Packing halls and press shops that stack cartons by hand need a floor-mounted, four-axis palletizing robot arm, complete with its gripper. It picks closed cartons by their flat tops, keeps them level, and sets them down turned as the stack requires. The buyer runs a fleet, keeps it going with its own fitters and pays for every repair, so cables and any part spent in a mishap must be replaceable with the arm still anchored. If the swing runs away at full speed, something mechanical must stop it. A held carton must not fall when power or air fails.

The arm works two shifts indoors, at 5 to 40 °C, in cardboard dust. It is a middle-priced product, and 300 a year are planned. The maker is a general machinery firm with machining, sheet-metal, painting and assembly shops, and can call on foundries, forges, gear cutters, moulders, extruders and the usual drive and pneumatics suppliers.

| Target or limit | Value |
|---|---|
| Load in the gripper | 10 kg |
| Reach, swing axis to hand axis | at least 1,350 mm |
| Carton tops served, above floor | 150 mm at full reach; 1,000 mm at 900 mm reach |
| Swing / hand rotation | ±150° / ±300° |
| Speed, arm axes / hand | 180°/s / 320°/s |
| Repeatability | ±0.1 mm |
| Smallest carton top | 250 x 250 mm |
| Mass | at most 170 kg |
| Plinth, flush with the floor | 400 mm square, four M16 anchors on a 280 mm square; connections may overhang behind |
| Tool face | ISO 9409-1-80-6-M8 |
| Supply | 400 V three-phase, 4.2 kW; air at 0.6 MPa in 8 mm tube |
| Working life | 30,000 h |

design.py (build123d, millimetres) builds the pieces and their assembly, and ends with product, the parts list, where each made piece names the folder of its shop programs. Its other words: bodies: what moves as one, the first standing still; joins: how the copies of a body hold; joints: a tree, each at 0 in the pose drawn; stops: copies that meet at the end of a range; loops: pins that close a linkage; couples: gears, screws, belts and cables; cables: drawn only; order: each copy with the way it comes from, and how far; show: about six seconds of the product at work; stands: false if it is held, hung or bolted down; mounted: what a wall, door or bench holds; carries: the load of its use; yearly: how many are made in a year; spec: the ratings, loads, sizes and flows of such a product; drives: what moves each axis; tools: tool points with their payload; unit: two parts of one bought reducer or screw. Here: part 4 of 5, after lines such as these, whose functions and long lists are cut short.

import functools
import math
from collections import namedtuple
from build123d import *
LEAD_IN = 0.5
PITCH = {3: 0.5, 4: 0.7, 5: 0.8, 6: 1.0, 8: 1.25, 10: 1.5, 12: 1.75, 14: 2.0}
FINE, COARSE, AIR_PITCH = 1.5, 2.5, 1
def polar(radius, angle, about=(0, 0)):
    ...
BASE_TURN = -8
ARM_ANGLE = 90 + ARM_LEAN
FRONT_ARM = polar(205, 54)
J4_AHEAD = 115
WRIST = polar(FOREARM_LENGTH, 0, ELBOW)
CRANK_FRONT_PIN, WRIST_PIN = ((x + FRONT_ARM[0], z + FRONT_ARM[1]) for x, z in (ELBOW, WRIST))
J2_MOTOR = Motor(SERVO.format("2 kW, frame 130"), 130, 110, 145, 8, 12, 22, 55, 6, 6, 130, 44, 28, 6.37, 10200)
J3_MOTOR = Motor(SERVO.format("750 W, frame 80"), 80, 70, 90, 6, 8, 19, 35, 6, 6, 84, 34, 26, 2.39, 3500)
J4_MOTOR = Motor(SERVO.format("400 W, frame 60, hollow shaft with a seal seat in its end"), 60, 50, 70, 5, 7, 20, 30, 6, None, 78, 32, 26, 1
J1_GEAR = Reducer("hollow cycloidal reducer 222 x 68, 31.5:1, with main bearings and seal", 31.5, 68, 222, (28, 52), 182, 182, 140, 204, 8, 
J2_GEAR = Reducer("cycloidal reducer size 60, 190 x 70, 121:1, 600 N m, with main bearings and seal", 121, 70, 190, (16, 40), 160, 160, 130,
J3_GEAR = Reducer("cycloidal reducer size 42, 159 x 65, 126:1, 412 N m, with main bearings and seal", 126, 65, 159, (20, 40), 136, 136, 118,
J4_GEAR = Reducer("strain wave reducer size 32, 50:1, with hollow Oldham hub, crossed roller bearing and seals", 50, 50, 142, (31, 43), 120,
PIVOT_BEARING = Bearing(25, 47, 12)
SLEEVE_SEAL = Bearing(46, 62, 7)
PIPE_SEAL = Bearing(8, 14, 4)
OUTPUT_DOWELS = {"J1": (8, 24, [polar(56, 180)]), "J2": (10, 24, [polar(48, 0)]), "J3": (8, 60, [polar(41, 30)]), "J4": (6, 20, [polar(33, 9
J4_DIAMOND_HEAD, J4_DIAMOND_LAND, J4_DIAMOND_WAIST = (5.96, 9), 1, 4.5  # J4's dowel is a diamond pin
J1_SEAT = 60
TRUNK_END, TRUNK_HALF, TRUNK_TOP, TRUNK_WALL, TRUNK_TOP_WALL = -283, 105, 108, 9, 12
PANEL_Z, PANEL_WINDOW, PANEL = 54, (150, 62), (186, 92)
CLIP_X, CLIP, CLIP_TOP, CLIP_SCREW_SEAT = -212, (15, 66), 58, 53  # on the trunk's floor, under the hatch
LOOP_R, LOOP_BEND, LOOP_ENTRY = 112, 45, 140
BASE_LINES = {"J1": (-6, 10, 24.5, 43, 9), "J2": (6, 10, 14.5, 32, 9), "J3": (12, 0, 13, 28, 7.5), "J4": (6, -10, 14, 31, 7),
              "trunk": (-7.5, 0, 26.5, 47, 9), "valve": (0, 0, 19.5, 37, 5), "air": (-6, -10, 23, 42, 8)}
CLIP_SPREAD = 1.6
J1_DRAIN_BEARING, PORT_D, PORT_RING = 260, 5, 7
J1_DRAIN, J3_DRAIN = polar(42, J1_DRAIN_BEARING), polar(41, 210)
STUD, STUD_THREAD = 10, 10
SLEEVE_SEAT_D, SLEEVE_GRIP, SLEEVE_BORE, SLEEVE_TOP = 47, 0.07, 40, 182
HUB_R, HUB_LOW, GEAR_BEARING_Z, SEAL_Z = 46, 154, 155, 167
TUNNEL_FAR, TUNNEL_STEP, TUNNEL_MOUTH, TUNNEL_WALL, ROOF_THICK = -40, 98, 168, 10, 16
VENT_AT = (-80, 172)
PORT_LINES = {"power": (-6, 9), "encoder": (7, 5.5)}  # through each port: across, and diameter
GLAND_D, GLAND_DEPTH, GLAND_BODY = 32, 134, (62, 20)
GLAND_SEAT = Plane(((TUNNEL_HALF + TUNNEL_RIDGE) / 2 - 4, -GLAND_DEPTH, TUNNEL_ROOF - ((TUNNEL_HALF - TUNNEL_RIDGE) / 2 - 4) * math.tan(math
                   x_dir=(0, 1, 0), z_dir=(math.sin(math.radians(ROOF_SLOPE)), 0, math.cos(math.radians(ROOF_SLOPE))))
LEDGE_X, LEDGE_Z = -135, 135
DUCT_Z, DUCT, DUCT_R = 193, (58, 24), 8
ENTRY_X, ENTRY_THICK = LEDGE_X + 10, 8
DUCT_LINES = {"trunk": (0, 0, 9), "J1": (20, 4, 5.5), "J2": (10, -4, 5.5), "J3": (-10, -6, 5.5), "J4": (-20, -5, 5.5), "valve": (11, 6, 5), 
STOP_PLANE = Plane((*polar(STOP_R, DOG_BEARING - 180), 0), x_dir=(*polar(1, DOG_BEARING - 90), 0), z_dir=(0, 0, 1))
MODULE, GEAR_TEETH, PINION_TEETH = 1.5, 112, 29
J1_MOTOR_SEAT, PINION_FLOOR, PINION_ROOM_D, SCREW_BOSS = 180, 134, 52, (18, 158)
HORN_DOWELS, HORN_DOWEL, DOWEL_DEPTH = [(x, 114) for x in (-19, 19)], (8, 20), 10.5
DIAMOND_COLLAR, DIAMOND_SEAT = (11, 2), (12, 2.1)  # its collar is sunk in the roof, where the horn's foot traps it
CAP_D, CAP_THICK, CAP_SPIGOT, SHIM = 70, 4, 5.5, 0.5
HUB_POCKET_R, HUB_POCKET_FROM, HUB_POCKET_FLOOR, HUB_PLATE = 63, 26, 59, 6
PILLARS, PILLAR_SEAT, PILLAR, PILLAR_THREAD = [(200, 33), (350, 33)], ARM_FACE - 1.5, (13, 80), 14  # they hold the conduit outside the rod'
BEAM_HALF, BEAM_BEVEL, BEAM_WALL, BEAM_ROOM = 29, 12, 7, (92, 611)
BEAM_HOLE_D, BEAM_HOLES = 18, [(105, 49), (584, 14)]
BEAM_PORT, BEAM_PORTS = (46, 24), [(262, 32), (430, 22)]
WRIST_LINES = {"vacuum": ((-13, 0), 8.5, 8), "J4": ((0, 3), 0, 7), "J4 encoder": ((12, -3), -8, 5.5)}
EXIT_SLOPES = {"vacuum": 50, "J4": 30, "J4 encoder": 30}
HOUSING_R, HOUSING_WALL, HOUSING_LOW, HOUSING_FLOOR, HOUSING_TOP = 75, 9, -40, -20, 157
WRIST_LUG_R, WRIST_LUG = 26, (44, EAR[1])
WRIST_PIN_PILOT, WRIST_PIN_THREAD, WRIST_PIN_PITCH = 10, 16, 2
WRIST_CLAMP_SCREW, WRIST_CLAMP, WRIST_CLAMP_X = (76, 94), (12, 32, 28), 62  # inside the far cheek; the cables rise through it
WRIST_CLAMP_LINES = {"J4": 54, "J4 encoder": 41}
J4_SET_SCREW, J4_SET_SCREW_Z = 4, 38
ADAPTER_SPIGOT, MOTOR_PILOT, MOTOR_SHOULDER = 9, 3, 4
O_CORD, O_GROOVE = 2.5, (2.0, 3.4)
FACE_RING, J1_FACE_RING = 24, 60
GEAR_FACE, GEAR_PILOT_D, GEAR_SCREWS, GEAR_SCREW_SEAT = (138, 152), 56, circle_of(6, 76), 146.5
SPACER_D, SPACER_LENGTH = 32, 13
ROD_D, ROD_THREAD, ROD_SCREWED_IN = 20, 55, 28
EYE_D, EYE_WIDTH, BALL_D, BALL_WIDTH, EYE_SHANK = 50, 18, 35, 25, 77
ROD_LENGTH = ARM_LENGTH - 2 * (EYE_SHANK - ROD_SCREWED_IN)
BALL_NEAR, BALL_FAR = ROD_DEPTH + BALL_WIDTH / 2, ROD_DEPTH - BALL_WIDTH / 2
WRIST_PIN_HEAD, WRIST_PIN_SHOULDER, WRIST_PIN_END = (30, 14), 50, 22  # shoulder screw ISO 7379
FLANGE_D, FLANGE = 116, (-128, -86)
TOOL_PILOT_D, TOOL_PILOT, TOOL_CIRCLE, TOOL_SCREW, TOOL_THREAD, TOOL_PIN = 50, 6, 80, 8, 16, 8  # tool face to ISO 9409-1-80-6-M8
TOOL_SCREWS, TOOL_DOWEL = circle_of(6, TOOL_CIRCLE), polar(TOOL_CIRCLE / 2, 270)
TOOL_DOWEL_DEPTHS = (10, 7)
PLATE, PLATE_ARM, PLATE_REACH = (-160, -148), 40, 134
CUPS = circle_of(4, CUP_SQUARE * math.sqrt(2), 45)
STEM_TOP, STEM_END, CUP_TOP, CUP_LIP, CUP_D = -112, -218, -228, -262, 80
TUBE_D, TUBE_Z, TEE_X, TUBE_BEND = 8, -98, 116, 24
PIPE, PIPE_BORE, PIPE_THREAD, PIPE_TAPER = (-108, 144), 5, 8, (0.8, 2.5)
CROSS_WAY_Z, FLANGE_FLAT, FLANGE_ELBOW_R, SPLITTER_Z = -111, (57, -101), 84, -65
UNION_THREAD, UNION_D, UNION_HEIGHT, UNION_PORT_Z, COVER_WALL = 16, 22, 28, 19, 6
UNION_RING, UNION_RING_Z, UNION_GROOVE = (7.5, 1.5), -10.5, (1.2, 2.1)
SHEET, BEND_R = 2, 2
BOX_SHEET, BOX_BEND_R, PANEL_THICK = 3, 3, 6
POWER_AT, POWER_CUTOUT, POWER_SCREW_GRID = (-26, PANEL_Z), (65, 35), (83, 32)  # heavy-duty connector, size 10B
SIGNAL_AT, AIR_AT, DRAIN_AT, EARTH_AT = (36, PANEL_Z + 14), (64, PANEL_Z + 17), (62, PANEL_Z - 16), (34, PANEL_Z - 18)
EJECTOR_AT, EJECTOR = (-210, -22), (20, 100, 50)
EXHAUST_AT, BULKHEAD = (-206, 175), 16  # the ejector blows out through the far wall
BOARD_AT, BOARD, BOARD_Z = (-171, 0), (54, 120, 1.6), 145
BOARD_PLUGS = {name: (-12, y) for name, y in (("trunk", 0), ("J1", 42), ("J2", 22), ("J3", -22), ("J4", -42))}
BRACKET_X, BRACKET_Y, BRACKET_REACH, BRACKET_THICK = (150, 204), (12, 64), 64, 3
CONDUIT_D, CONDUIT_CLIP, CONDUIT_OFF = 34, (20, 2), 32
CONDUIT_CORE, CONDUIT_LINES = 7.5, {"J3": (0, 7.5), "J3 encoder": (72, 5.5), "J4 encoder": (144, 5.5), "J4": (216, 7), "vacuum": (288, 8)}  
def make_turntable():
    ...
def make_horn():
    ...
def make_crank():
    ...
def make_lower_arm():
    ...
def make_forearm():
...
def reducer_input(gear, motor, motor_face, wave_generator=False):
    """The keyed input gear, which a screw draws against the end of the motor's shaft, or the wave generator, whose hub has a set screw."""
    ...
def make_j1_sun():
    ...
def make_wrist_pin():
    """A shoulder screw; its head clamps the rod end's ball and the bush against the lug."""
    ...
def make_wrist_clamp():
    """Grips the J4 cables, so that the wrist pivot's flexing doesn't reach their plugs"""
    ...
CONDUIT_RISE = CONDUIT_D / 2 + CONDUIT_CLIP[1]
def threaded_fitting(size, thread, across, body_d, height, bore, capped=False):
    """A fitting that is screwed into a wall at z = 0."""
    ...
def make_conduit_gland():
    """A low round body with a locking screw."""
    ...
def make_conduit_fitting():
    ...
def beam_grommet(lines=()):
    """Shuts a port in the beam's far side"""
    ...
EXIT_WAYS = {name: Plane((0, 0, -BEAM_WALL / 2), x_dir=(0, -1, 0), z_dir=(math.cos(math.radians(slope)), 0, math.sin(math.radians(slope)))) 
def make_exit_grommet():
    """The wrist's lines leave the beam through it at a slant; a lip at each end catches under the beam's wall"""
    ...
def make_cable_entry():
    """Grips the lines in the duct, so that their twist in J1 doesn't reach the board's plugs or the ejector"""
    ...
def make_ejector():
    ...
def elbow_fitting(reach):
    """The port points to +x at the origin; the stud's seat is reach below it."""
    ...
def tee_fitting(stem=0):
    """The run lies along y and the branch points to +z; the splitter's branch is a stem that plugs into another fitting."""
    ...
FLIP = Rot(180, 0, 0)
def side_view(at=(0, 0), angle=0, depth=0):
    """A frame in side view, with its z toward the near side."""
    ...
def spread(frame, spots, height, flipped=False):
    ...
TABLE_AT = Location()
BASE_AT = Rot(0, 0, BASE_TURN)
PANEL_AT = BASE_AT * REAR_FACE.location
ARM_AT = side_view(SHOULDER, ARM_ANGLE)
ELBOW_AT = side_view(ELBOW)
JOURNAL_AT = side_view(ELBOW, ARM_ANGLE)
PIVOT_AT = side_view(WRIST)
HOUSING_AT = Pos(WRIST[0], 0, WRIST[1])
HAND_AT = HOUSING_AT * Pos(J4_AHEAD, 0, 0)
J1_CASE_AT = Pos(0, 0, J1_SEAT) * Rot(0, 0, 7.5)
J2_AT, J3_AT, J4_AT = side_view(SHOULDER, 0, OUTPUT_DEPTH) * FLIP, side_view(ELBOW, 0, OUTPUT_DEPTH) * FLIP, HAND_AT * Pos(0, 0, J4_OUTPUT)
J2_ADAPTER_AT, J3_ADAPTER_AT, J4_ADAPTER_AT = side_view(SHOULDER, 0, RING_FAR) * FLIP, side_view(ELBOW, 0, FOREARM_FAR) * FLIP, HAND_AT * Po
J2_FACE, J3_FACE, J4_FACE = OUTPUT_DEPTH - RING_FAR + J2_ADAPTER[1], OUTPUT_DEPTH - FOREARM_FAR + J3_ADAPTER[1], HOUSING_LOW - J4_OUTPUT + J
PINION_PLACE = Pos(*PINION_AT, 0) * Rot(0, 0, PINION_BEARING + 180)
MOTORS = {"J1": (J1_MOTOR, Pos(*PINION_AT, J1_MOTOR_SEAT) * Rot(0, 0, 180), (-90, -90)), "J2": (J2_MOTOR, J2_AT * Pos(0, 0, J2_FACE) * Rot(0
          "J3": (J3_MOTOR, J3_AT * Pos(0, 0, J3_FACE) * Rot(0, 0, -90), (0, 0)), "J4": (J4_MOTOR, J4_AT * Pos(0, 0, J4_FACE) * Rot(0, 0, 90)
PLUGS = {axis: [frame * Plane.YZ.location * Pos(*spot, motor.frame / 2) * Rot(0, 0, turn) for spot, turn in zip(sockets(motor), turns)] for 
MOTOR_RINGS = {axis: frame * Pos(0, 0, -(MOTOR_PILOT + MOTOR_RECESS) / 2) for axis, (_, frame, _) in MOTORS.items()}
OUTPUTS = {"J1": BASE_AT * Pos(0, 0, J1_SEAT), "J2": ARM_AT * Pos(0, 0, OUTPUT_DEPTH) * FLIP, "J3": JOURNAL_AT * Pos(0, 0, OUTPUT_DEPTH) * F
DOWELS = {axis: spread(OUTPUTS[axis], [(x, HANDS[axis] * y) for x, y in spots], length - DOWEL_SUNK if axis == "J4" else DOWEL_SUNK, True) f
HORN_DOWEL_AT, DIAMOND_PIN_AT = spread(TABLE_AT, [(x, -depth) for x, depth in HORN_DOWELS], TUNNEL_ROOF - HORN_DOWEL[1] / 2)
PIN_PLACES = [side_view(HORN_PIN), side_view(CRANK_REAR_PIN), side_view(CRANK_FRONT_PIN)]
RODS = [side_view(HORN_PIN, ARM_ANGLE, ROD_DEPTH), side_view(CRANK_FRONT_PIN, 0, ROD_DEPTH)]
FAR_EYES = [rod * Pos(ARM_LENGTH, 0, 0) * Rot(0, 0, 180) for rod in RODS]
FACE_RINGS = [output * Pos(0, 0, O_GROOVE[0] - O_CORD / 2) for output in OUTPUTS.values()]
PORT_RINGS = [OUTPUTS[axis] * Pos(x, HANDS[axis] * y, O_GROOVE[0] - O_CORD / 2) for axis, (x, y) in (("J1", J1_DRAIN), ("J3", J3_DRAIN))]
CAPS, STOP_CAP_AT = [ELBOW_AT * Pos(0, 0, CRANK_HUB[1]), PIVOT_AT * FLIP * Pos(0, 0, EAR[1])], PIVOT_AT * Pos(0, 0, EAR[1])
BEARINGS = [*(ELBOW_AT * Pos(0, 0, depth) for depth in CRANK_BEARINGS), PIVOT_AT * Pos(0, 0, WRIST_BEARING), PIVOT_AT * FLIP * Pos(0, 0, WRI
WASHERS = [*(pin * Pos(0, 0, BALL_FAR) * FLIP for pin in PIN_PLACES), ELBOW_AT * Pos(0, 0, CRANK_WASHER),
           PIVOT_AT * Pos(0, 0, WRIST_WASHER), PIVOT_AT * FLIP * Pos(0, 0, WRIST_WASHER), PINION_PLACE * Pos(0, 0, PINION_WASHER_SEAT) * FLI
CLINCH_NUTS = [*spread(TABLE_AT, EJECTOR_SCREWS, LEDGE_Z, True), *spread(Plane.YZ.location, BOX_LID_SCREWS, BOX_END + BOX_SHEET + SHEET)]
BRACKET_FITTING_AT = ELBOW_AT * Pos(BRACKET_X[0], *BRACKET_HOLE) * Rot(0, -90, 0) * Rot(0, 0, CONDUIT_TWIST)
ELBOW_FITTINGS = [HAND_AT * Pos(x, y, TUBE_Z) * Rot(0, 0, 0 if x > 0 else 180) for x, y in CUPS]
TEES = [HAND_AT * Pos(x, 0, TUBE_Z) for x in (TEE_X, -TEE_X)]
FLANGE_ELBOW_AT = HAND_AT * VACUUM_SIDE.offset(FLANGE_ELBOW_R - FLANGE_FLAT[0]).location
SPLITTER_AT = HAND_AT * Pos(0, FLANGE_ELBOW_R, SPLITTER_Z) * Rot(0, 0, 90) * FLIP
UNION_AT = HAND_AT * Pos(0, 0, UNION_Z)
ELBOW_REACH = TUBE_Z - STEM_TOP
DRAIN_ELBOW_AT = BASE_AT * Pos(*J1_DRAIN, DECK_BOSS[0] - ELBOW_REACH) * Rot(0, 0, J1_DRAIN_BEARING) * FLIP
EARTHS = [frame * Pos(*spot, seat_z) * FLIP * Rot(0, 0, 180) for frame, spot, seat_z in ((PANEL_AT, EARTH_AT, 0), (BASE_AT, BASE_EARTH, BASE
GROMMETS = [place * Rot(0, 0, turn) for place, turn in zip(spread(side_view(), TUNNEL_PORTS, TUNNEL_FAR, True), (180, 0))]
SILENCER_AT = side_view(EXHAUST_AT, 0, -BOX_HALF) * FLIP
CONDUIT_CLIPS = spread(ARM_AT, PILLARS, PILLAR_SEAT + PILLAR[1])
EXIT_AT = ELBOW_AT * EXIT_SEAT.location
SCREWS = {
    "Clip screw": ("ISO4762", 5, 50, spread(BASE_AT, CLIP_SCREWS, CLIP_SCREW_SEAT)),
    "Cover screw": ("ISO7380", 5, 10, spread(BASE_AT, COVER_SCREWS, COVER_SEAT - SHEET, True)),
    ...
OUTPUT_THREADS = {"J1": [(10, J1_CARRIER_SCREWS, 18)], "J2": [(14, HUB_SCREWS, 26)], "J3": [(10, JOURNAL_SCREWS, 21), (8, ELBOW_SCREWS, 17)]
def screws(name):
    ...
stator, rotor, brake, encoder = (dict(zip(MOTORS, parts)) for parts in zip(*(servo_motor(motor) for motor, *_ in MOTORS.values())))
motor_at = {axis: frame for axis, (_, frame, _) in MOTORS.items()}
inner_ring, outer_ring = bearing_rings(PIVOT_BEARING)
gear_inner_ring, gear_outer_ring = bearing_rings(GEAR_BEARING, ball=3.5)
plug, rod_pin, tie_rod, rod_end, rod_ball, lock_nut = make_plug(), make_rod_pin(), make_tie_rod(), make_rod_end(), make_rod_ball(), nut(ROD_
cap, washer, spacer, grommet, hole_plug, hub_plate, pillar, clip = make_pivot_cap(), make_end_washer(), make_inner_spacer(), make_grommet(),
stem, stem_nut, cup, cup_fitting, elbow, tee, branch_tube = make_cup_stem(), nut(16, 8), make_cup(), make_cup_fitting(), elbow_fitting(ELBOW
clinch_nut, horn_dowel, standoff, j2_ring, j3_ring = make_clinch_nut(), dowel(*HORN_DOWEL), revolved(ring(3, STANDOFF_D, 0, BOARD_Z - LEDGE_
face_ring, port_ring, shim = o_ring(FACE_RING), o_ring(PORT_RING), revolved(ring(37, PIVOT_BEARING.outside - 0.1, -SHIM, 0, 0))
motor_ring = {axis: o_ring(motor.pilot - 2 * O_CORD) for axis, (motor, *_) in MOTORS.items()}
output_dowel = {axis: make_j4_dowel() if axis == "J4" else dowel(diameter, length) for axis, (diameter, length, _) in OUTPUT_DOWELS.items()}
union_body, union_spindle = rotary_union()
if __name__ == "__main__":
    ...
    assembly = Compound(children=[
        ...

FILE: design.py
        *[place * port_ring for place in PORT_RINGS],  # Port O-ring
        FACE_RINGS[0] * o_ring(J1_FACE_RING),  # Carrier O-ring-1
        *[place * face_ring for place in FACE_RINGS[1:]],  # Output O-ring
        *screws("Fill plug"),  # Fill plug
        *screws("J1 carrier screw"),  # J1 carrier screw
        J1_CASE_AT * reducer_case(J1_GEAR),  # J1 reducer case-1
        J1_CASE_AT * Pos(0, 0, o_ring_height(J1_GEAR)) * pilot_ring(J1_GEAR),  # J1 O-ring-1
        *screws("J1 case screw"),  # J1 case screw
        Pos(0, 0, J1_SEAT) * make_j1_sun(),  # J1 reducer sun-1
        TABLE_AT * make_centre_gear(),  # Centre gear-1
        *screws("Gear screw"),  # Gear screw
        Pos(0, 0, GEAR_BEARING_Z) * gear_inner_ring,  # Gear bearing inner ring-1
        Pos(0, 0, GEAR_BEARING_Z) * gear_outer_ring,  # Gear bearing outer ring-1
        Pos(0, 0, SEAL_Z) * lip_seal(SLEEVE_SEAL),  # Sleeve seal-1
        TABLE_AT * make_turntable(),  # Turntable-1
        STOP_PLANE.location * side_view() * make_stop_finger(),  # Stop finger-1
        *screws("Finger screw"),  # Finger screw
        PINION_PLACE * make_pinion(),  # Pinion-1
        MOTOR_RINGS["J1"] * motor_ring["J1"],  # J1 motor O-ring-1
        motor_at["J1"] * stator["J1"],  # J1 motor stator-1
        PINION_PLACE * Pos(0, 0, J1_MOTOR_SEAT) * rotor["J1"],  # J1 motor rotor-1
        motor_at["J1"] * brake["J1"],  # J1 motor brake-1
        motor_at["J1"] * encoder["J1"],  # J1 motor encoder-1
        *screws("J1 motor screw"),  # J1 motor screw
        *[place * grommet for place in GROMMETS],  # Grommet
        side_view(depth=TUNNEL_MOUTH) * make_side_lid(),  # Side lid-1
        *screws("Side lid screw"),  # Side lid screw
        side_view(VENT_AT, 0, TUNNEL_MOUTH + SHEET) * threaded_fitting(12, 10, 16, 14, 6, 4),  # Vent-1
        side_view(VENT_AT, 0, TUNNEL_MOUTH - 6) * nut(12, 6),  # Vent nut-1
        Pos(ENTRY_X, 0, DUCT_Z) * make_cable_entry(),  # Cable entry-1
        TABLE_AT * make_rear_box(),  # Rear box-1
        *screws("Rear box screw"),  # Rear box screw
        TABLE_AT * make_rear_lid(),  # Rear lid-1
        *screws("Rear lid screw"),  # Rear lid screw
        *[place * clinch_nut for place in CLINCH_NUTS],  # Clinch nut
        Pos(*EJECTOR_AT, BOX_FLOOR) * make_ejector(),  # Ejector-1
        *screws("Ejector screw"),  # Ejector screw
        SILENCER_AT * threaded_fitting(BULKHEAD, 16, 19, 17, 36, TUBE_D, capped=True),  # Silencer-1
        SILENCER_AT * Pos(0, 0, -BOX_SHEET - 8) * stem_nut,  # Silencer nut-1
        *[place * standoff for place in spread(TABLE_AT, BOARD_POSTS, LEDGE_Z)],  # Standoff
        Pos(*BOARD_AT, BOARD_Z) * make_encoder_board(),  # Encoder board-1
        *screws("Board screw"),  # Board screw
        side_view() * make_horn(),  # Horn-1
        HORN_DOWEL_AT * horn_dowel,  # Horn dowel-1
        DIAMOND_PIN_AT * make_diamond_pin(),  # Diamond pin-1
        *screws("Horn screw"),  # Horn screw
        J2_AT * reducer_case(J2_GEAR),  # J2 reducer case-1
        *screws("J2 case screw"),  # J2 case screw
        OUTPUTS["J2"] * reducer_output("J2", J2_GEAR, 67, 16, 18),  # J2 reducer output-1
        DOWELS["J2"][0] * output_dowel["J2"],  # J2 dowel-1
        J2_AT * Rot(0, 0, 90) * reducer_input(J2_GEAR, J2_MOTOR, J2_FACE),  # J2 reducer input-1
        *screws("J2 input screw"),  # J2 input screw
        J2_AT * Pos(0, 0, o_ring_height(J2_GEAR)) * j2_ring,  # J2 O-ring-1
        J2_ADAPTER_AT * Pos(0, 0, -ADAPTER_SPIGOT / 2) * j2_ring,  # J2 O-ring-2
        J2_ADAPTER_AT * make_j2_adapter(),  # J2 adapter-1
        *screws("J2 adapter screw"),  # J2 adapter screw
        MOTOR_RINGS["J2"] * motor_ring["J2"],  # J2 motor O-ring-1
        motor_at["J2"] * stator["J2"],  # J2 motor stator-1
        motor_at["J2"] * rotor["J2"],  # J2 motor rotor-1
        motor_at["J2"] * brake["J2"],  # J2 motor brake-1
        motor_at["J2"] * encoder["J2"],  # J2 motor encoder-1
        *screws("J2 motor screw"),  # J2 motor screw
        ARM_AT * make_lower_arm(),  # Lower arm-1
        *[ARM_AT * Pos(0, 0, HUB_POCKET_FLOOR) * Rot(0, 0, turn) * hub_plate for turn in (0, 180)],  # Hub plate
        *screws("Hub screw"),  # Hub screw
        *screws("Grease plug"),  # Grease plug
        *[place * pillar for place in spread(ARM_AT, PILLARS, PILLAR_SEAT)],  # Clip pillar
        *[place * clip for place in CONDUIT_CLIPS],  # Conduit clip
        *screws("Pillar screw"),  # Pillar screw
        GLAND_SEAT.location * make_conduit_gland(),  # Conduit gland-1
        BRACKET_FITTING_AT * make_conduit_fitting(),  # Conduit fitting-1
        BRACKET_FITTING_AT * Pos(0, 0, -BRACKET_THICK - 6) * nut(GLAND_D, 6),  # Conduit nut-1
        ELBOW_AT * make_conduit_bracket(),  # Conduit bracket-1
        *screws("Bracket screw"),  # Bracket screw
        ELBOW_AT * make_forearm(),  # Forearm-1
        *[place * hole_plug for place in spread(ELBOW_AT, BEAM_HOLES, BEAM_HALF)],  # Hole plug
        ELBOW_AT * Pos(*BEAM_PORTS[0], 0) * beam_grommet(WRIST_LINES.values()),  # Beam grommet-1
        ELBOW_AT * Pos(*BEAM_PORTS[1], 0) * beam_grommet(),  # Port plug-1
        EXIT_AT * make_exit_grommet(),  # Exit grommet-1
        J3_AT * reducer_case(J3_GEAR),  # J3 reducer case-1
        *screws("J3 case screw"),  # J3 case screw
        OUTPUTS["J3"] * reducer_output("J3", J3_GEAR, 62, 16, 18, port=J3_DRAIN),  # J3 reducer output-1
        DOWELS["J3"][0] * output_dowel["J3"],  # J3 dowel-1
        *screws("Elbow screw"),  # Elbow screw
        J3_AT * Rot(0, 0, -90) * reducer_input(J3_GEAR, J3_MOTOR, J3_FACE),  # J3 reducer input-1
        *screws("J3 input screw"),  # J3 input screw
        J3_AT * Pos(0, 0, o_ring_height(J3_GEAR)) * j3_ring,  # J3 O-ring-1
        J3_ADAPTER_AT * Pos(0, 0, -ADAPTER_SPIGOT / 2) * j3_ring,  # J3 O-ring-2
        J3_ADAPTER_AT * make_j3_adapter(),  # J3 adapter-1
        *screws("J3 adapter screw"),  # J3 adapter screw
        MOTOR_RINGS["J3"] * motor_ring["J3"],  # J3 motor O-ring-1
        motor_at["J3"] * stator["J3"],  # J3 motor stator-1
        motor_at["J3"] * rotor["J3"],  # J3 motor rotor-1
        motor_at["J3"] * brake["J3"],  # J3 motor brake-1
        motor_at["J3"] * encoder["J3"],  # J3 motor encoder-1
        *screws("J3 motor screw"),  # J3 motor screw
        JOURNAL_AT * make_crank_journal(),  # Crank journal-1
        *screws("Journal screw"),  # Journal screw
        ELBOW_AT * make_crank(),  # Bell crank-1
        *[place * inner_ring for place in BEARINGS],  # Pivot bearing inner ring
        *[place * outer_ring for place in BEARINGS],  # Pivot bearing outer ring
        BEARINGS[0] * Pos(0, 0, PIVOT_BEARING.width) * make_outer_spacer(),  # Outer spacer-1
        *[place * Pos(0, 0, -SPACER_LENGTH) * spacer for place in BEARINGS[1:]],  # Inner spacer
        *[place * Pos(0, 0, -CAP_SPIGOT) * shim for place in (*CAPS, STOP_CAP_AT)],  # Shim
        *[place * cap for place in CAPS],  # Pivot cap
        *screws("Cap screw"),  # Cap screw
        STOP_CAP_AT * make_stop_cap(),  # Stop cap-1
        *screws("Stop cap screw"),  # Stop cap screw
        *[place * rod_pin for place in PIN_PLACES],  # Rod pin
        *screws("Pin screw"),  # Pin screw
        side_view(WRIST_PIN, 0, BALL_NEAR) * make_wrist_pin(),  # Wrist pin-1
        side_view(WRIST_PIN) * make_pin_bush(),  # Pin bush-1
        *[place * washer for place in WASHERS],  # End washer
        *screws("End screw"),  # End screw
        *[rod * Plane.YZ.offset(EYE_SHANK - ROD_SCREWED_IN).location * tie_rod for rod in RODS],  # Tie rod
        *[eye * rod_end for eye in RODS],  # Fine rod end
        *[eye * rod_ball for eye in RODS],  # Fine rod end ball
        *[eye * Plane.YZ.offset(EYE_SHANK).location * lock_nut for eye in RODS],  # Fine lock nut
        *[eye * rod_end for eye in FAR_EYES],  # Coarse rod end
        *[eye * rod_ball for eye in FAR_EYES],  # Coarse rod end ball
        *[eye * Plane.YZ.offset(EYE_SHANK).location * lock_nut for eye in FAR_EYES],  # Coarse lock nut
        PIVOT_AT * make_wrist_shaft(),  # Wrist shaft-1
        HOUSING_AT * make_wrist_housing(),  # Wrist housing-1
        J4_ADAPTER_AT * make_j4_adapter(),  # J4 adapter-1
        J4_AT * reducer_case(J4_GEAR),  # J4 reducer case-1
        J4_AT * Pos(0, 0, o_ring_height(J4_GEAR)) * pilot_ring(J4_GEAR),  # J4 O-ring-1
        *screws("J4 case screw"),  # J4 case screw
        OUTPUTS["J4"] * reducer_output("J4", J4_GEAR, 28, 16, 18),  # J4 reducer output-1
        DOWELS["J4"][0] * output_dowel["J4"],  # J4 dowel-1
        J4_AT * Rot(0, 0, 90) * reducer_input(J4_GEAR, J4_MOTOR, J4_FACE, wave_generator=True),  # J4 reducer input-1
        *screws("J4 input screw"),  # J4 input screw
        MOTOR_RINGS["J4"] * motor_ring["J4"],  # J4 motor O-ring-1
        motor_at["J4"] * stator["J4"],  # J4 motor stator-1
        motor_at["J4"] * rotor["J4"],  # J4 motor rotor-1
        motor_at["J4"] * brake["J4"],  # J4 motor brake-1
        motor_at["J4"] * encoder["J4"],  # J4 motor encoder-1
        *screws("J4 motor screw"),  # J4 motor screw
        *[power * plug for power, _ in PLUGS.values()],  # Motor plug
        *[signal * plug for _, signal in PLUGS.values()],  # Encoder plug
        HOUSING_AT * make_wrist_clamp(),  # Wrist clamp-1
        *screws("Clamp screw"),  # Clamp screw
        UNION_AT * union_body,  # Rotary union body-1
        UNION_AT * union_spindle,  # Rotary union spindle-1
        UNION_AT * Pos(0, 0, UNION_RING_Z) * o_ring(*UNION_RING),  # Union O-ring-1
        motor_at["J4"] * Pos(0, 0, LEAD_IN - J4_MOTOR.shaft_length) * lip_seal(PIPE_SEAL),  # Pipe seal-1
        HAND_AT * make_vacuum_pipe(),  # Vacuum pipe-1
        FLANGE_ELBOW_AT * elbow_fitting(FLANGE_ELBOW_R - FLANGE_FLAT[0]),  # Flange elbow-1
        SPLITTER_AT * tee_fitting(stem=SPLITTER_Z - CROSS_WAY_Z - 9),  # Vacuum splitter-1
        HAND_AT * make_tool_flange(),  # Tool flange-1
        *screws("Flange screw"),  # Flange screw
        HAND_AT * Pos(*TOOL_DOWEL, PLATE[1] - TOOL_DOWEL_DEPTHS[1] + 0.5) * dowel(TOOL_PIN, 36),  # Tool dowel-1
        HAND_AT * make_gripper_spacer(),  # Gripper spacer-1
        HAND_AT * make_gripper_plate(),  # Gripper plate-1
        *screws("Gripper screw"),  # Gripper screw
        *[place * stem for place in spread(HAND_AT, CUPS, 0)],  # Cup stem
        *[place * stem_nut for height in (PLATE[1], PLATE[0] - 8) for place in spread(HAND_AT, CUPS, height)],  # Stem nut
        *[place * cup_fitting for place in spread(HAND_AT, CUPS, 0)],  # Cup fitting
        *[place * cup for place in spread(HAND_AT, CUPS, 0)],  # Suction cup
        *[place * elbow for place in (*ELBOW_FITTINGS, DRAIN_ELBOW_AT)],  # Elbow fitting
        *[place * tee for place in TEES],  # Tee fitting
        *[place * (FLIP if k % 2 else Location()) * branch_tube for k, place in enumerate(ELBOW_FITTINGS)],  # Branch tube
    ])


# ---------------------------------------------------------------- cables

X, Y, Z = Vector(1, 0, 0), Vector(0, 1, 0), Vector(0, 0, 1)


def stop(body, place, point, way=None):
    """A point of a cable, and if given its direction, both in the frame place."""
    at = (place * Pos(*point)).position
    return (body, at) if way is None else (body, at, (place * Pos(*(Vector(point) + way))).position - at)


def on(body, point, way=None):
    return stop(body, TABLE_AT, point, way)


def aimed(stops):
    """Gives each point that has no direction the mean of its two chords."""
    chord = lambda a, b: (b[1] - a[1]).normalized()
    return [(*here[:2], (here[2] if len(here) > 2 else chord(stops[k - 1], here) + chord(here, stops[k + 1])).normalized()) for k, here in enumerate(stops)]


def cable(d, finish, *stops):
    return {"d": d, "finish": finish, "through": [[body, [round(v, 1) for v in at], [round(v, 3) for v in way]] for body, at, way in aimed(stops)]}


def into_plug(body, place):
    return stop(body, place, (PLUG[0] - PLUG[1] / 2, 0, PLUG[2] / 2), -X)


def step_aside(body, place, start, end):
    """Two equal bends from one run along x to another."""
    run = Vector(end) - Vector(start)
    aside, turn = (run - X * run.X).normalized(), 2 * math.acos(run.X / run.length)
    radius = run.X / 2 / math.sin(turn)
    bend = [((X * math.sin(angle) + aside * (1 - math.cos(angle))) * radius, X * math.cos(angle) + aside * math.sin(angle)) for angle in (0, turn / 2, turn)]
    return [*(stop(body, place, tuple(Vector(start) + at), way) for at, way in bend), *(stop(body, place, tuple(Vector(end) - at), way) for at, way in bend[1::-1])]


def on_arc(centre, radius, level, start, end):
    """Points of a level arc in the base, after its start; it turns left if the angle grows."""
    count = math.ceil(abs(end - start) / 45)
    angles = [start + (end - start) * (k + 1) / count for k in range(count)]
    return [stop("base", BASE_AT, (*polar(radius, angle, centre), level), Vector(*polar(1, angle + math.copysign(90, end - start)))) for angle in angles]


def up_the_sleeve(name, socket, reach):
    """From a socket of the panel, through the clip, round the loop under the deck, and up through J1.
    Each line is free for 1.05 m or more between the clip and its grip on the turntable, so J1 twists it 162 degrees a metre at most."""
    x, y, level, in_clip, diameter = BASE_LINES[name]
    bend, entry = 3 * diameter + 3, BASE_AT * Rot(0, 0, LOOP_ENTRY - 180)
    joins, leaves = 180 + math.degrees(math.asin(LOOP_BEND / (LOOP_R + LOOP_BEND))), 360 + LOOP_ENTRY - math.degrees(math.asin(LOOP_BEND / (LOOP_R - LOOP_BEND)))
    first, last = polar(LOOP_R + LOOP_BEND, joins), polar(LOOP_R - LOOP_BEND, leaves)
    return [*step_aside("base", BASE_AT, (TRUNK_END - PANEL_THICK + reach, -socket[0], socket[1]), (CLIP_X - CLIP[0] / 2, CLIP_SPREAD * y, in_clip)),
            *step_aside("base", BASE_AT, (CLIP_X + CLIP[0] / 2, CLIP_SPREAD * y, in_clip), (first[0], y, level)),
            *on_arc(first, LOOP_BEND + y, level, 90, joins - 180), *on_arc((0, 0), LOOP_R - y, level, joins, leaves), *on_arc(last, LOOP_BEND - y, level, leaves, 450 + LOOP_ENTRY),
            stop("base", entry, (x - bend, y, level), X), stop("base", entry, (x - bend + bend / math.sqrt(2), y, level + bend - bend / math.sqrt(2)), X + Z),
            stop("base", entry, (x, y, level + bend), Z), stop("turntable", entry, (x, y, SLEEVE_TOP), Z)]

def out_of_port(k, name):
    """Through a grommet in the tunnel's far wall."""
    return [stop("turntable", GROMMETS[k], (PORT_LINES[name][0], 0, z), Z) for z in (-TUNNEL_WALL, 3)]


def duct(name, way):
    y, z, _ = DUCT_LINES[name]
    return on("turntable", (ENTRY_X, y, DUCT_Z + z), X * way)


def board_plug(name, way):
    return on("turntable", (BOARD_AT[0] + BOARD_PLUGS[name][0], BOARD_AT[1] + BOARD_PLUGS[name][1], BOARD_Z + 9), Z * way)


# from the roof the conduit leans out at once, and runs outside the planes of the rear rod, the horn and the crank
CONDUIT = aimed([
    stop("turntable", GLAND_SEAT.location, (0, 0, 7), Z), stop("turntable", GLAND_SEAT.location, (0, 0, 26), Z), on("turntable", (115, -153, 313)), on("lower arm", (76, -221, 385)), on("lower arm", (57, -231, 417)),
    on("lower arm", (45, -228, 450)), *(stop("lower arm", clip, (0, CONDUIT_OFF, CONDUIT_RISE), X) for clip in CONDUIT_CLIPS), on("lower arm", (-18, -194, 850)), on("lower arm", (-33, -222, 968)),
    on("crank", (-23, -208, 1056)), on("crank", (-6, -146, 1112)), on("crank", (-29, -7, 1147)), on("crank", (-4, 54, 1128)), on("forearm", (44, 80, 1091)),
    stop("forearm", BRACKET_FITTING_AT, (0, 0, 30), -Z), stop("forearm", BRACKET_FITTING_AT, (0, 0, 11), -Z)])


def in_conduit(name):
    """One of the five lines that lie round the conduit's middle, from under the tunnel's roof to beyond the bracket."""
    u, v = polar(CONDUIT_CORE, CONDUIT_LINES[name][0])
    across, stops = Y, []
    for body, at, way in [stop("turntable", GLAND_SEAT.location, (0, 0, -13), Z), *CONDUIT[1:-2]]:
        across = (across - way * across.dot(way)).normalized()
        stops.append((body, at + across * u + way.cross(across) * v, way))
    return [*stops, *(stop("forearm", BRACKET_FITTING_AT, (u, -v, z), -Z) for z in (24, -13))]


def along_forearm(name):
    """In at the beam's far port, along the beam, and out on top near the nose."""
    (u, v), depth, _ = WRIST_LINES[name]
    x, y, through = BEAM_PORTS[0][0] + u, BEAM_PORTS[0][1] + v, (BEAM_WALL / 2 + 2) / math.sin(math.radians(EXIT_SLOPES[name]))
    return [stop("forearm", ELBOW_AT, (x - 42, y + 3, -BEAM_HALF - 40 - u / 2), X), stop("forearm", ELBOW_AT, (x, y, -BEAM_HALF + 3), Z), stop("forearm", ELBOW_AT, (x + 30 + depth, y, depth), X),
            stop("forearm", ELBOW_AT, (538, 16, depth), X), *(stop("forearm", EXIT_AT * EXIT_WAYS[name].location, (depth, 0, z), Z) for z in (-through, through))]


def wrist_loop(name, over, *dip):
    """The service loop: over the nose, down in front of it, and up through the clamp. It is some 20 longer than the forearm's highest lift needs,
    and as the forearm falls it hangs between nose and motor, at four diameters' radius or more."""
    return [stop("forearm", HOUSING_AT, over), *(stop("wrist", HOUSING_AT, point) for point in dip),
            *(stop("wrist", HOUSING_AT, (WRIST_CLAMP_X, WRIST_CLAMP_LINES[name], WRIST_CLAMP_SCREW[1] + side * WRIST_CLAMP[0] / 2), Z) for side in (-1, 1))]


def to_tee(side):
    """From the splitter round the tool flange, under the wrist's ears, to a tee; all of it turns with the gripper."""
    return [stop("flange", SPLITTER_AT, (0, side * 21, 0), Y * side), stop("flange", HAND_AT, (side * 78, 70, -58)), stop("flange", HAND_AT, (side * 108, 30, -52)), stop("flange", TEES[side < 0], (0, 0, 21), -Z)]


def in_tunnel(*points):
    return [on("turntable", point) for point in points]


POWER, SIGNAL, AIR, EARTH = "black rubber", "#202024 plastic", "#f0503c plastic", "#70a020 plastic"
# Supply, all from the cabinet, which holds the breaker and the fuses, and whose two-channel stop circuit and gate switch cut the drives and drop the brakes:
#   400 V three-phase from four servo drives, by the power connector (16 A a pin): J1 3.0 A (9 peak), J2 5.9 A (14.4), J3 2.3 A (7), J4 1.3 A (4)
#   24 V 2.5 A from the drives' brake outputs, one pair in each motor cable: J1 0.5 A, J2 0.8 A, J3 0.5 A, J4 0.3 A; a second pair reads the thermal protector
#   5 V 0.6 A, fused at 1 A on the board, and four RS-485 pairs from the drives' encoder inputs, by the signal socket and the trunk cable to the encoder board, and on to each encoder
#   3.6 V 0.2 mA from the board's lithium cell, through a diode and 100 ohms, to the four turn counters
#   24 V 0.2 A from the controller's I/O, by the signal socket and the valve cable: the ejector's valve (output) and vacuum switch (input)
#   earth from the power connector to a screw of its own on the panel and on the base, and in each motor cable to its frame; air at 0.6 MPa to the ejector, from the tank by the cabinet
# The lines through J1 are torsion-rated robot cable, for 180 degrees a metre; they are renewed through the hatch, the panel's window and the side lid, with the robot anchored.
CABLES = [
    cable(CONDUIT_D, "#121214 plastic", *CONDUIT),
    cable(9, POWER, *up_the_sleeve("J1", (POWER_AT[0] - 3, PANEL_Z + 2), 22), *in_tunnel((5, -7, 221), (-5, -56, 245), (-50, -74, 239), (-79, -39, 224)), *out_of_port(0, "power"), on("turntable", (-44, 82, 214)),
          into_plug("turntable", PLUGS["J1"][0])),  # J1 motor and brake
    cable(9, POWER, *up_the_sleeve("J2", (POWER_AT[0] - 3, PANEL_Z - 10), 22), *in_tunnel((12, -35, 233), (33, -67, 242), (70, -77, 223), (90, -46, 199)), *out_of_port(1, "power"),
          on("turntable", (100, 84, 236)), on("turntable", (132, 116, 302)), into_plug("turntable", PLUGS["J2"][0])),  # J2 motor and brake
    cable(7.5, POWER, *up_the_sleeve("J3", (POWER_AT[0] + 9, PANEL_Z - 10), 22), *in_tunnel((11, -35, 217), (28, -92, 206), (49, -116, 208)), *in_conduit("J3"), stop("forearm", ELBOW_AT, (192, 44, -96), -Z),
          stop("forearm", ELBOW_AT, (160, 48, -120), -X), into_plug("forearm", PLUGS["J3"][0])),  # J3 motor and brake
    cable(7, POWER, *up_the_sleeve("J4", (POWER_AT[0] + 20, PANEL_Z - 10), 22), *in_tunnel((3, -43, 219), (27, -106, 201), (52, -131, 204)), *in_conduit("J4"), *along_forearm("J4"),
          *wrist_loop("J4", (-14, -9, 49), (17, -12, 40), (46, -1, 30), (63, 23, 34), (65, 47, 57)),
          *(stop("wrist", HOUSING_AT, point) for point in ((68.5, 51.5, 116), (83.5, 46, 123), (98.5, 40.5, 116))), stop("wrist", HOUSING_AT, (105, 38, 100), -Z), into_plug("wrist", PLUGS["J4"][0])),  # J4 motor and brake
    cable(9, SIGNAL, *up_the_sleeve("trunk", SIGNAL_AT, 12), *in_tunnel((-14, 4, 205), (-37, 0, 215), (-84, -5, 197)), duct("trunk", -1), on("turntable", (-152, 0, 190), -X),
          board_plug("trunk", -1)),  # encoder trunk
    cable(5.5, SIGNAL, board_plug("J1", 1), on("turntable", (-160, 24, 190)), duct("J1", 1), *in_tunnel((-90, 6, 197), (-73, 12, 206)), *out_of_port(0, "encoder"), on("turntable", (-52, 95, 240)),
          into_plug("turntable", PLUGS["J1"][1])),  # J1 encoder
    cable(5.5, SIGNAL, board_plug("J2", 1), on("turntable", (-150, 14, 186)), duct("J2", 1), *in_tunnel((-77, 11, 195), (-20, 7, 220), (43, -6, 224)), *out_of_port(1, "encoder"),
          on("turntable", (122, 90, 235)), on("turntable", (154, 180, 306)), into_plug("turntable", PLUGS["J2"][1])),  # J2 encoder
    cable(5.5, SIGNAL, board_plug("J3", 1), on("turntable", (-150, -14, 186)), duct("J3", 1), *in_tunnel((-44, -58, 188), (-6, -87, 197)), *in_conduit("J3 encoder"), stop("forearm", ELBOW_AT, (200, 46, -125), -Z),
          stop("forearm", ELBOW_AT, (150, 48, -181), -X), into_plug("forearm", PLUGS["J3"][1])),  # J3 encoder
    cable(5.5, SIGNAL, board_plug("J4", 1), on("turntable", (-160, -26, 186)), duct("J4", 1), *in_tunnel((-56, -60, 194), (-8, -96, 200)), *in_conduit("J4 encoder"), *along_forearm("J4 encoder"),
          *wrist_loop("J4 encoder", (-15, -1, 52), (16, -10, 47), (42, -5, 38), (59, 15, 40), (64, 36, 60)), stop("wrist", HOUSING_AT, (73, 40, 125)),
          into_plug("wrist", PLUGS["J4"][1])),  # J4 encoder
    cable(5, SIGNAL, *up_the_sleeve("valve", (SIGNAL_AT[0], SIGNAL_AT[1] - 7), 12), *in_tunnel((-16, -1, 235), (-79, 16, 210)), duct("valve", -1), on("turntable", (-185, 10, 202), -X),
          on("turntable", (EJECTOR_AT[0], 8, BOX_FLOOR + EJECTOR[2]), -Z)),  # valve and vacuum switch
    cable(TUBE_D, "#3070c0 plastic", *up_the_sleeve("air", AIR_AT, 16), *in_tunnel((-29, -7, 211), (-84, -16, 203)), duct("air", -1), on("turntable", (EJECTOR_AT[0] + EJECTOR[0] / 2, -12, 178), -X)),  # compressed air
    cable(TUBE_D, "#3070c0 plastic", on("turntable", (EXHAUST_AT[0], EJECTOR_AT[1] + EJECTOR[1] / 2, EXHAUST_AT[1]), Y), stop("turntable", SILENCER_AT, (0, 0, -16), Z)),  # exhaust
    cable(TUBE_D, AIR, on("turntable", (EJECTOR_AT[0] + EJECTOR[0] / 2, -50, 178), X), duct("vacuum", 1), *in_tunnel((-71, -31, 197), (-12, -65, 192)), *in_conduit("vacuum"), *along_forearm("vacuum"),
          stop("forearm", PIVOT_AT, (-28, 92, 14)), stop("wrist", PIVOT_AT, (10, 122, -34)), stop("wrist", PIVOT_AT, (58, 140, -96)), stop("wrist", PIVOT_AT, (104, 165, -84)),
          stop("wrist", UNION_AT, (0, 27, UNION_PORT_Z), -Y)),  # vacuum
    *(cable(TUBE_D, AIR, *to_tee(side)) for side in (-1, 1)),
    cable(TUBE_D, "#d8d8d0 plastic", stop("base", DRAIN_ELBOW_AT, (21, 0, 0), X), stop("base", BASE_AT, (-24, -87, 33)), stop("base", BASE_AT, (-58, -94, 37)), stop("base", BASE_AT, (-112, -56, 37)),
          stop("base", BASE_AT, (-165, -41, 36), -X), stop("base", BASE_AT, (-210, -44, 36)),
          stop("base", PANEL_AT, (*DRAIN_AT, PANEL_THICK - 16), Z)),  # J1's spent grease
    cable(3, EARTH, stop("base", PANEL_AT, (POWER_AT[0] + 27, PANEL_Z - 14, PANEL_THICK - 22), -Z), stop("base", PANEL_AT, (-8, 33, -31)), stop("base", PANEL_AT, (-15, 31, -14)),
          stop("base", EARTHS[0], (14, 0, 2), -X)),  # earth to the panel
    cable(3, EARTH, stop("base", PANEL_AT, (POWER_AT[0] - 27, PANEL_Z - 10, PANEL_THICK - 22), -Z), stop("base", BASE_AT, (-172, 41, 32), X), stop("base", BASE_AT, (-134, 45, 35)),
          stop("base", EARTHS[1], (14, 0, 3.5), -X)),  # earth to the base
]

# ---------------------------------------------------------------- product

WHITE, BLACK, DARK, BRIGHT = "#ecece4 paint", "#101113 paint", "#34383c paint", "zinc steel"
NITRILE = "rubber NBR"
UNION = "ball-bearing rotary union for vacuum, with a push-in port and a slip-on spindle for 8 mm tube, M16 x 1.5"


def each(name, *numbers):
    """Copies of a piece: those with the given numbers, or all of a kind of screw."""
    return [f"{name}-{k}" for k in numbers or range(1, len(SCREWS[name][3]) + 1)]


def one(*names):
    return [f"{name}-1" for name in names]


def made(name, material, finish, **more):
    return {name: {"folder": name.lower().replace(" ", "_"), "material": material, "finish": finish, **more}}


def bought(name, sold_as, finish=None, material=None, grams=None, **more):
    return {name: {"bought": sold_as, **{key: value for key, value in dict(finish=finish, material=material, grams=grams).items() if value}, **more}}


def threads(size, spots, start, end, male=False, pitch=None):
    return [{"male": male, "d": size, "pitch": pitch or PITCH[size], "from": [*spot, start], "to": [*spot, end]} for spot in spots]


def axial(size, start, end, male=False, pitch=FINE):
    return threads(size, [(0, 0)], start, end, male, pitch)


def motor_pieces(axis):
    motor = MOTORS[axis][0]
    tip = [] if motor.bore else threads(motor.tip_screw, [(0, 0)], -motor.shaft_length, 17 - motor.shaft_length)
    cover = axial(UNION_THREAD, motor_length(motor), motor_length(motor) - COVER_WALL) if motor.bore else []
    return {**bought(f"{axis} motor stator", motor.name, "#17181c paint", "aluminium", round(0.56 * motor.grams)), **bought(f"{axis} motor rotor", motor.name, "steel", "steel", round(0.24 * motor.grams), threads=tip),
            **bought(f"{axis} motor brake", motor.name, "#17181c paint", "steel", round(0.16 * motor.grams)),
            **bought(f"{axis} motor encoder", motor.name, "black plastic", "PA6-GF30", round(0.04 * motor.grams), threads=cover),
            **bought(f"{axis} motor O-ring", f"ORING {motor.pilot - 2 * O_CORD:g}x{O_CORD}", material=NITRILE)}


def reducer_pieces(axis, gear, finish, output, drive, grams, drive_threads=()):
    holes = [hole for size, spots, depth in OUTPUT_THREADS[axis] for hole in threads(size, spots, 0, depth)]
    return {**bought(f"{axis} reducer case", gear.name, finish, "steel", grams[0]), **bought(f"{axis} reducer {output}", gear.name, "steel", "steel", grams[1], threads=holes),
            **bought(f"{axis} reducer {drive}", gear.name, "steel", "steel", grams[2], threads=list(drive_threads)),
            **bought(f"{axis} O-ring", f"O-ring {gear.ring} x {O_CORD}, 70 Shore A", "black rubber", NITRILE), **bought(f"{axis} dowel", "ISO2338 {}x{}".format(*OUTPUT_DOWELS[axis]))}


def rod_end_pieces(kind, pitch):
    name, thread = f"rod end ISO 12240-4 K 20, female M20 x {pitch}", {"male": False, "d": ROD_D, "pitch": pitch, "from": [EYE_SHANK, 0, 0], "to": [EYE_SHANK - 35, 0, 0]}
    return {**bought(f"{kind} rod end", name, BRIGHT, "steel", 290, threads=[thread]), **bought(f"{kind} rod end ball", name, "steel", "steel", 90),
            **bought(f"{kind} lock nut", "ISO4032 M20" if pitch == COARSE else f"ISO4032 M20x{pitch}", "blackened steel")}


def motor_case(axis):
    return [*one(f"{axis} motor stator", f"{axis} motor brake", f"{axis} motor encoder", f"{axis} motor O-ring"), *each(f"{axis} motor screw"), *plugs(axis)]


def hinge(name, fixed, moves, at, axis, **more):
    return {"name": name, "type": "hinge", "on": fixed, "moves": moves, "at": list(at), "axis": list(axis), **more}


def across(at, depth=0):
    return [at[0], -depth, at[1]]


def put(copies, way=None, travel=60, **more):
    copies = [copies] if isinstance(copies, str) else copies
    return {"put": copies, **({"from": [round(v, 4) for v in way], "travel": travel} if way else {}), **more}


def group(name, *steps):
    return {"group": name, "steps": list(steps)}


def motor_parts(axis):
    return one(*(f"{axis} motor {part}" for part in ("stator", "rotor", "brake", "encoder")))


def fit_motor(axis, way, motor=None):
    return [put(f"{axis} motor O-ring-1", way, 20), put(motor or motor_parts(axis), way, 70), put(each(f"{axis} motor screw"), way)]


def plugs(axis):
    return [f"{name} plug-{axis[1]}" for name in ("Motor", "Encoder")]


def dowels(axis):
    return each(f"{axis} dowel", *range(1, len(DOWELS[axis]) + 1))


def reducer_group(axis, way, *more):
    return group(f"{axis} reducer", put(one(f"{axis} reducer case", f"{axis} reducer output", f"{axis} reducer input")), put(f"{axis} O-ring-1", in_place="opened"),
                 put(f"Output O-ring-{int(axis[1]) - 1}", way, 10), *more)


def bearing(k):
    return [f"Pivot bearing inner ring-{k}", f"Pivot bearing outer ring-{k}"]


def retain(k, way):
    return [put(f"End washer-{k}", way, 20), put(f"End screw-{k}", way, 25)]


def close_cap(k, way):
    return [put(f"Shim-{k}", way, 20), put(f"Pivot cap-{k}", way, 20), put(each("Cap screw", *range(3 * k - 2, 3 * k + 1)), way, 20)]


def rod_group(k, way):
    ends = (("Fine", -way), ("Coarse", way))
    return group(f"rod {k}", put(f"Tie rod-{k}"), *(step for kind, out in ends for step in (put(f"{kind} lock nut-{k}", out), put([f"{kind} rod end-{k}", f"{kind} rod end ball-{k}"], out))))


def rod_parts(k):
    return [f"{name}-{k}" for name in ("Tie rod", "Fine rod end", "Coarse rod end", "Fine lock nut", "Coarse lock nut")]


NEAR, FAR, UP, DOWN = -Y, Y, Z, -Z
REARWARD = Vector(*polar(-1, BASE_TURN), 0)
ALONG_ARM = Vector(math.cos(math.radians(ARM_ANGLE)), 0, math.sin(math.radians(ARM_ANGLE)))
FOUR = (1, 2, 3, 4)
GEAR_STAGE = GEAR_TEETH / PINION_TEETH
EFFICIENCY = 0.8
TOOL_POINT = [WRIST[0] + J4_AHEAD, 0, WRIST[1] + FLANGE[0]]

product = {
    "name": "Four-axis palletizing robot arm, 10 kg",
    "yearly": 300,
    "pieces": {
        **made("Base", "cast iron", BLACK), **made("Base lid", "steel DC01", BLACK), **made("Connector panel", "mild steel S235", BLACK),
        **made("Stop finger", "structural steel S355", "blackened steel"), **made("Bottom cover", "steel DC01", BLACK),
        **made("Hub plate", "wear steel 450 HB", WHITE), **made("Vacuum pipe", "stainless steel 304", "stainless steel", threads=axial(TUBE_D, PIPE[0], PIPE[0] + PIPE_THREAD, True, AIR_PITCH)),
        **made("Cable sleeve", "steel C45", "blackened steel"), **made("Turntable", "ductile iron", WHITE), **made("Side lid", "steel DC01", BLACK),
        **made("Rear box", "steel DC01", "#dcded8 paint"), **made("Rear lid", "steel DC01", "#2c2c2c paint"), **made("Encoder board", "FR4", "green"),
        **made("Centre gear", "case-hardening steel 16MnCr5", "steel"), **made("Pinion", "case-hardening steel 16MnCr5", "steel"),
        **made("J2 adapter", "aluminium 6061-T6", "aluminium"), **made("J3 adapter", "aluminium 6061-T6", "aluminium"), **made("J4 adapter", "aluminium 6061-T6", "#1c1d20 paint"),
        **made("Horn", "aluminium A356", WHITE), **made("Lower arm", "aluminium A356", WHITE), **made("Forearm", "aluminium A356", WHITE), **made("Bell crank", "aluminium A356", WHITE),
        **made("Wrist housing", "aluminium A356", WHITE, threads=[{"male": False, "d": WRIST_PIN_THREAD, "pitch": WRIST_PIN_PITCH, "from": across(FRONT_ARM, WRIST_LUG[1] - WRIST_PIN_PILOT), "to": across(FRONT_ARM, WRIST_LUG[0])}]),
        **made("Crank journal", "steel C45", WHITE), **made("Rod pin", "alloy steel 42CrMo4", "blackened steel"),
        **made("Pin bush", "steel C45", "blackened steel"),
        **made("Wrist shaft", "alloy steel 42CrMo4", "blackened steel"),
        **made("Tie rod", "steel C45", "#0c0c0e paint", threads=[*axial(ROD_D, 0, ROD_THREAD, True), *axial(ROD_D, ROD_LENGTH, ROD_LENGTH - ROD_THREAD, True, COARSE)]),
        **made("Inner spacer", "steel C45", "blackened steel"), **made("Outer spacer", "steel C45", "blackened steel"), **made("End washer", "steel C45", BRIGHT),
        **made("Pivot cap", "aluminium 6061-T6", DARK), **made("Stop cap", "aluminium 6061-T6", DARK),
        **made("Conduit bracket", "steel DC01", WHITE), **made("Tool flange", "aluminium 7075-T6", "#1c1d20 paint"),
        **made("Gripper spacer", "aluminium 6061-T6", "aluminium"), **made("Gripper plate", "aluminium 6061-T6", "aluminium"),
        **{name: piece for axis in MOTORS for name, piece in motor_pieces(axis).items()},
        **reducer_pieces("J1", J1_GEAR, "steel", "carrier", "sun", (6600, 7200, 800), threads(5, GEAR_SCREWS, GEAR_FACE[0] - J1_SEAT, GEAR_FACE[0] - J1_SEAT - 9)),
        **reducer_pieces("J2", J2_GEAR, "steel", "output", "input", (3900, 5600, 300)), **reducer_pieces("J3", J3_GEAR, WHITE, "output", "input", (2100, 4000, 200)),
        **reducer_pieces("J4", J4_GEAR, "blackened steel", "output", "input", (1900, 950, 350),
                         [{"male": False, "d": J4_SET_SCREW, "pitch": PITCH[J4_SET_SCREW], "from": [0, J4_GEAR.input_d / 2, HUB_SET_SCREW_Z], "to": [0, J4_MOTOR.shaft / 2, HUB_SET_SCREW_Z]}]),
        **{name: {"bought": f"{standard} M{size}x{length}", "finish": "blackened steel"} for name, (standard, size, length, _) in SCREWS.items()},
        **{name: {"bought": "{} M{}x{}".format(*SCREWS[name]), "finish": WHITE} for name in ("Hub screw", "Journal screw", "Pin screw", "Horn screw", "Grease plug")},
        **{name: {"bought": "{} M{}x{}".format(*SCREWS[name]), "finish": BRIGHT} for name in ("Gripper screw", "Earth screw")},
        **bought("Pivot bearing inner ring", "BEARING 6005"), **bought("Pivot bearing outer ring", "BEARING 6005"),
        **bought("Gear bearing inner ring", "ball bearing 6811, 55 x 72 x 9", "steel", "steel", 35), **bought("Gear bearing outer ring", "ball bearing 6811, 55 x 72 x 9", "steel", "steel", 48),
        **bought("Sleeve seal", "rotary shaft lip seal {} x {} x {}".format(*SLEEVE_SEAL), "black rubber", NITRILE, 14),
        # in the end of J4's hollow shaft, it keeps the reducer's grease from the motor's brake and encoder
        **bought("Pipe seal", "rotary shaft lip seal {} x {} x {}".format(*PIPE_SEAL), "black rubber", NITRILE, 1), **bought("Union O-ring", "ORING {}x{}".format(*UNION_RING), material=NITRILE),
        **rod_end_pieces("Fine", FINE), **rod_end_pieces("Coarse", COARSE),
        **bought("Horn dowel", "ISO2338 {}x{}".format(*HORN_DOWEL)), **bought("Tool dowel", f"ISO2338 {TOOL_PIN}x36"), **bought("Standoff", "STANDOFF M3x10"), **bought("Clinch nut", "CLINCH M4"),
        **bought("Diamond pin", "hardened diamond locating pin {} x {} with a collar {} x {}, shank p6 and head f7".format(*HORN_DOWEL, *DIAMOND_COLLAR), "steel", "steel", 7),
        **bought("J4 dowel", "hardened and ground diamond dowel pin {} x {}, shank m6 and head {} x {}".format(*OUTPUT_DOWELS["J4"][:2], *J4_DIAMOND_HEAD), "steel", "steel", 4),
        **bought("Wrist pin", f"shoulder screw ISO 7379, {ROD_D} x {WRIST_PIN_SHOULDER}, M{WRIST_PIN_THREAD}", "steel", "steel", 230,
                 threads=axial(WRIST_PIN_THREAD, -WRIST_PIN_SHOULDER, -WRIST_PIN_SHOULDER - WRIST_PIN_END, True, WRIST_PIN_PITCH)),
        **bought("Harness clip", "split cable clamp with rubber inserts for seven cables", "black plastic", "PA6", 45),
        **bought("Wrist clamp", "split cable clamp with rubber inserts for two cables, M4", "black plastic", "PA6", 14,
                 threads=[{"male": False, "d": 4, "pitch": PITCH[4], "from": across(WRIST_CLAMP_SCREW, HOUSING_WALL - HOUSING_R), "to": across(WRIST_CLAMP_SCREW, HOUSING_WALL - HOUSING_R + WRIST_CLAMP[0])}]),
        **bought("Port O-ring", f"ORING {PORT_RING}x{O_CORD}", material=NITRILE),
        **bought("Carrier O-ring", f"ORING {J1_FACE_RING}x{O_CORD}", material=NITRILE), **bought("Output O-ring", f"ORING {FACE_RING}x{O_CORD}", material=NITRILE),
        **bought("Shim", "shim ring DIN 988, 37 x 47 x 0.5", "steel", "steel", 2.6),  # picked from 0.2 to 0.8 to take up the bearings' end play
        **bought("Power connector", "modular heavy-duty connector 10B, 16 poles 400 V 16 A, 17 poles 160 V 10 A and earth, keyed, in its bulkhead housing", "grey paint", "aluminium", 220),
        **bought("Signal socket", "M23 signal socket, 17 poles, keyed, M20 x 1.5", "nickel", "brass", 45, threads=axial(20, 0, -12, True)),
        **bought("Air inlet", "bulkhead push-in union for 8 mm tube, M16 x 1.5", "nickel", "brass", 25, threads=axial(BULKHEAD, 0, -16, True)),
        **bought("Grease outlet", "bulkhead push-in union for 8 mm tube with sealing cap, M16 x 1.5", "nickel", "brass", 32, threads=axial(BULKHEAD, 0, -16, True)),
        **bought("Silencer", "bulkhead exhaust silencer for 8 mm tube, M16 x 1.5", "#303338 plastic", "brass", 30, threads=axial(BULKHEAD, 0, -16, True)), **bought("Silencer nut", "ISO4035 M16x1.5", BRIGHT),
        **bought("Earth lug", "ring terminal M5, 2.5 mm2", "tin", "copper", 1), **bought("Earth washer", "toothed lock washer DIN 6797 A 5.3", BRIGHT, "steel", 0.3),
        **bought("Vent", "breather vent M12 x 1.5", "nickel", "brass", 12, threads=axial(12, 0, -10, True)), **bought("Vent nut", "ISO4035 M12x1.5"),
        **bought("Grommet", "split rubber grommet for two cables, for a 32 hole", "black rubber", "rubber EPDM", 10), **bought("Hole plug", "rubber blanking plug for an 18 hole", "black rubber", "rubber EPDM", 2),
        **bought("Cable entry", "split rubber grommet for eight cables, for a 58 x 24 opening", "black rubber", "rubber EPDM", 10),
        **bought("Beam grommet", "split rubber grommet for three cables, for a 46 x 24 opening", "black rubber", "rubber EPDM", 10),
        **bought("Port plug", "rubber blanking plug for a 46 x 24 opening", "black rubber", "rubber EPDM", 11),
        **bought("Exit grommet", "split rubber grommet with lips, for three cables, for a 44 x 28 opening", "black rubber", "rubber EPDM", 12),
        **bought("Conduit gland", "round gland for NW29 conduit, with a strain-relief insert for five cables, M32 x 1.5", "#26282c plastic", "PA6", 70, threads=axial(GLAND_D, 0, -12, True)),
        **bought("Conduit fitting", "straight fitting for NW29 conduit, with a strain-relief insert for five cables, M32 x 1.5", "black plastic", "PA6", 30, threads=axial(GLAND_D, 0, -12, True)),
        **bought("Conduit nut", "lock nut M32 x 1.5", "black plastic", "PA6", 6, threads=axial(GLAND_D, 0, 6)),
        **bought("Conduit clip", "rubber-lined P-clip DIN 3016, 34 x 20", "black rubber", "steel", 26),
        **bought("Clip pillar", "hexagon spacer M8 x 80, male and female", "blackened steel", "steel", 88,
                 threads=[*axial(8, 0, 2 - PILLAR_THREAD, True, PITCH[8]), *axial(8, PILLAR[1], PILLAR[1] - PILLAR_THREAD, False, PITCH[8])]),
        **bought("Motor plug", "angled motor plug, 8 poles, 500 V 15 A, keyed", "black plastic", "PA6-GF30", 22), **bought("Encoder plug", "angled encoder plug, 7 poles, keyed", "black plastic", "PA6-GF30", 16),
        # it sucks while its valve is dead, and its non-return valve holds the vacuum if the air fails
        **bought("Ejector", "compact vacuum ejector with normally open 24 V 2 W valve, blow-off, non-return valve, suction filter, vacuum switch and ported exhaust, at most 120 l/min of free air", "#303338 plastic", "PA6-GF30", 210),
        **bought("Rotary union body", UNION, "nickel", "brass", 70, threads=axial(UNION_THREAD, 0, -COVER_WALL, True)), **bought("Rotary union spindle", UNION, "steel", "stainless steel", 20),
        **bought("Flange elbow", "long push-in elbow for 8 mm tube, M10 x 1", "#14141c plastic", "PBT-GF30", 20, threads=axial(STUD, FLANGE_FLAT[0] - FLANGE_ELBOW_R, FLANGE_FLAT[0] - FLANGE_ELBOW_R - 8, True, AIR_PITCH)),
        **bought("Vacuum splitter", "push-in tee for 8 mm tube, with plug-in stem", "black plastic", "PBT-GF30", 10), **bought("Tee fitting", "push-in tee for 8 mm tube", "#14141c plastic", "PBT-GF30", 9),
        **bought("Elbow fitting", "push-in elbow for 8 mm tube, M10 x 1", "#14141c plastic", "PBT-GF30", 14, threads=axial(STUD, -ELBOW_REACH, -ELBOW_REACH - 8, True, AIR_PITCH)),
        **bought("Branch tube", "polyurethane tube 8 x 5", AIR, "TPU", 3, tube=TUBE_D, flexible=True),
        **bought("Cup stem", "hollow suction cup stem M16 x 1.5, 106 long", "nickel", "brass", 95,
                 threads=[*axial(16, STEM_TOP, PLATE[0] - 12, True), *axial(10, STEM_TOP, STEM_TOP - 10, False, 1), *axial(10, STEM_END, STEM_END - 9, True, 1)]),
        **bought("Stem nut", "ISO4035 M16x1.5", BRIGHT),
        **bought("Cup fitting", "bellows suction cup 80 with its fitting, M10 x 1", "aluminium", "aluminium", 32, threads=axial(10, STEM_END, CUP_TOP, False, 1)),
        **bought("Suction cup", "bellows suction cup 80 with its fitting, M10 x 1", "black rubber", NITRILE, 45),
    },
    "bodies": {
        "base": one("Base"),
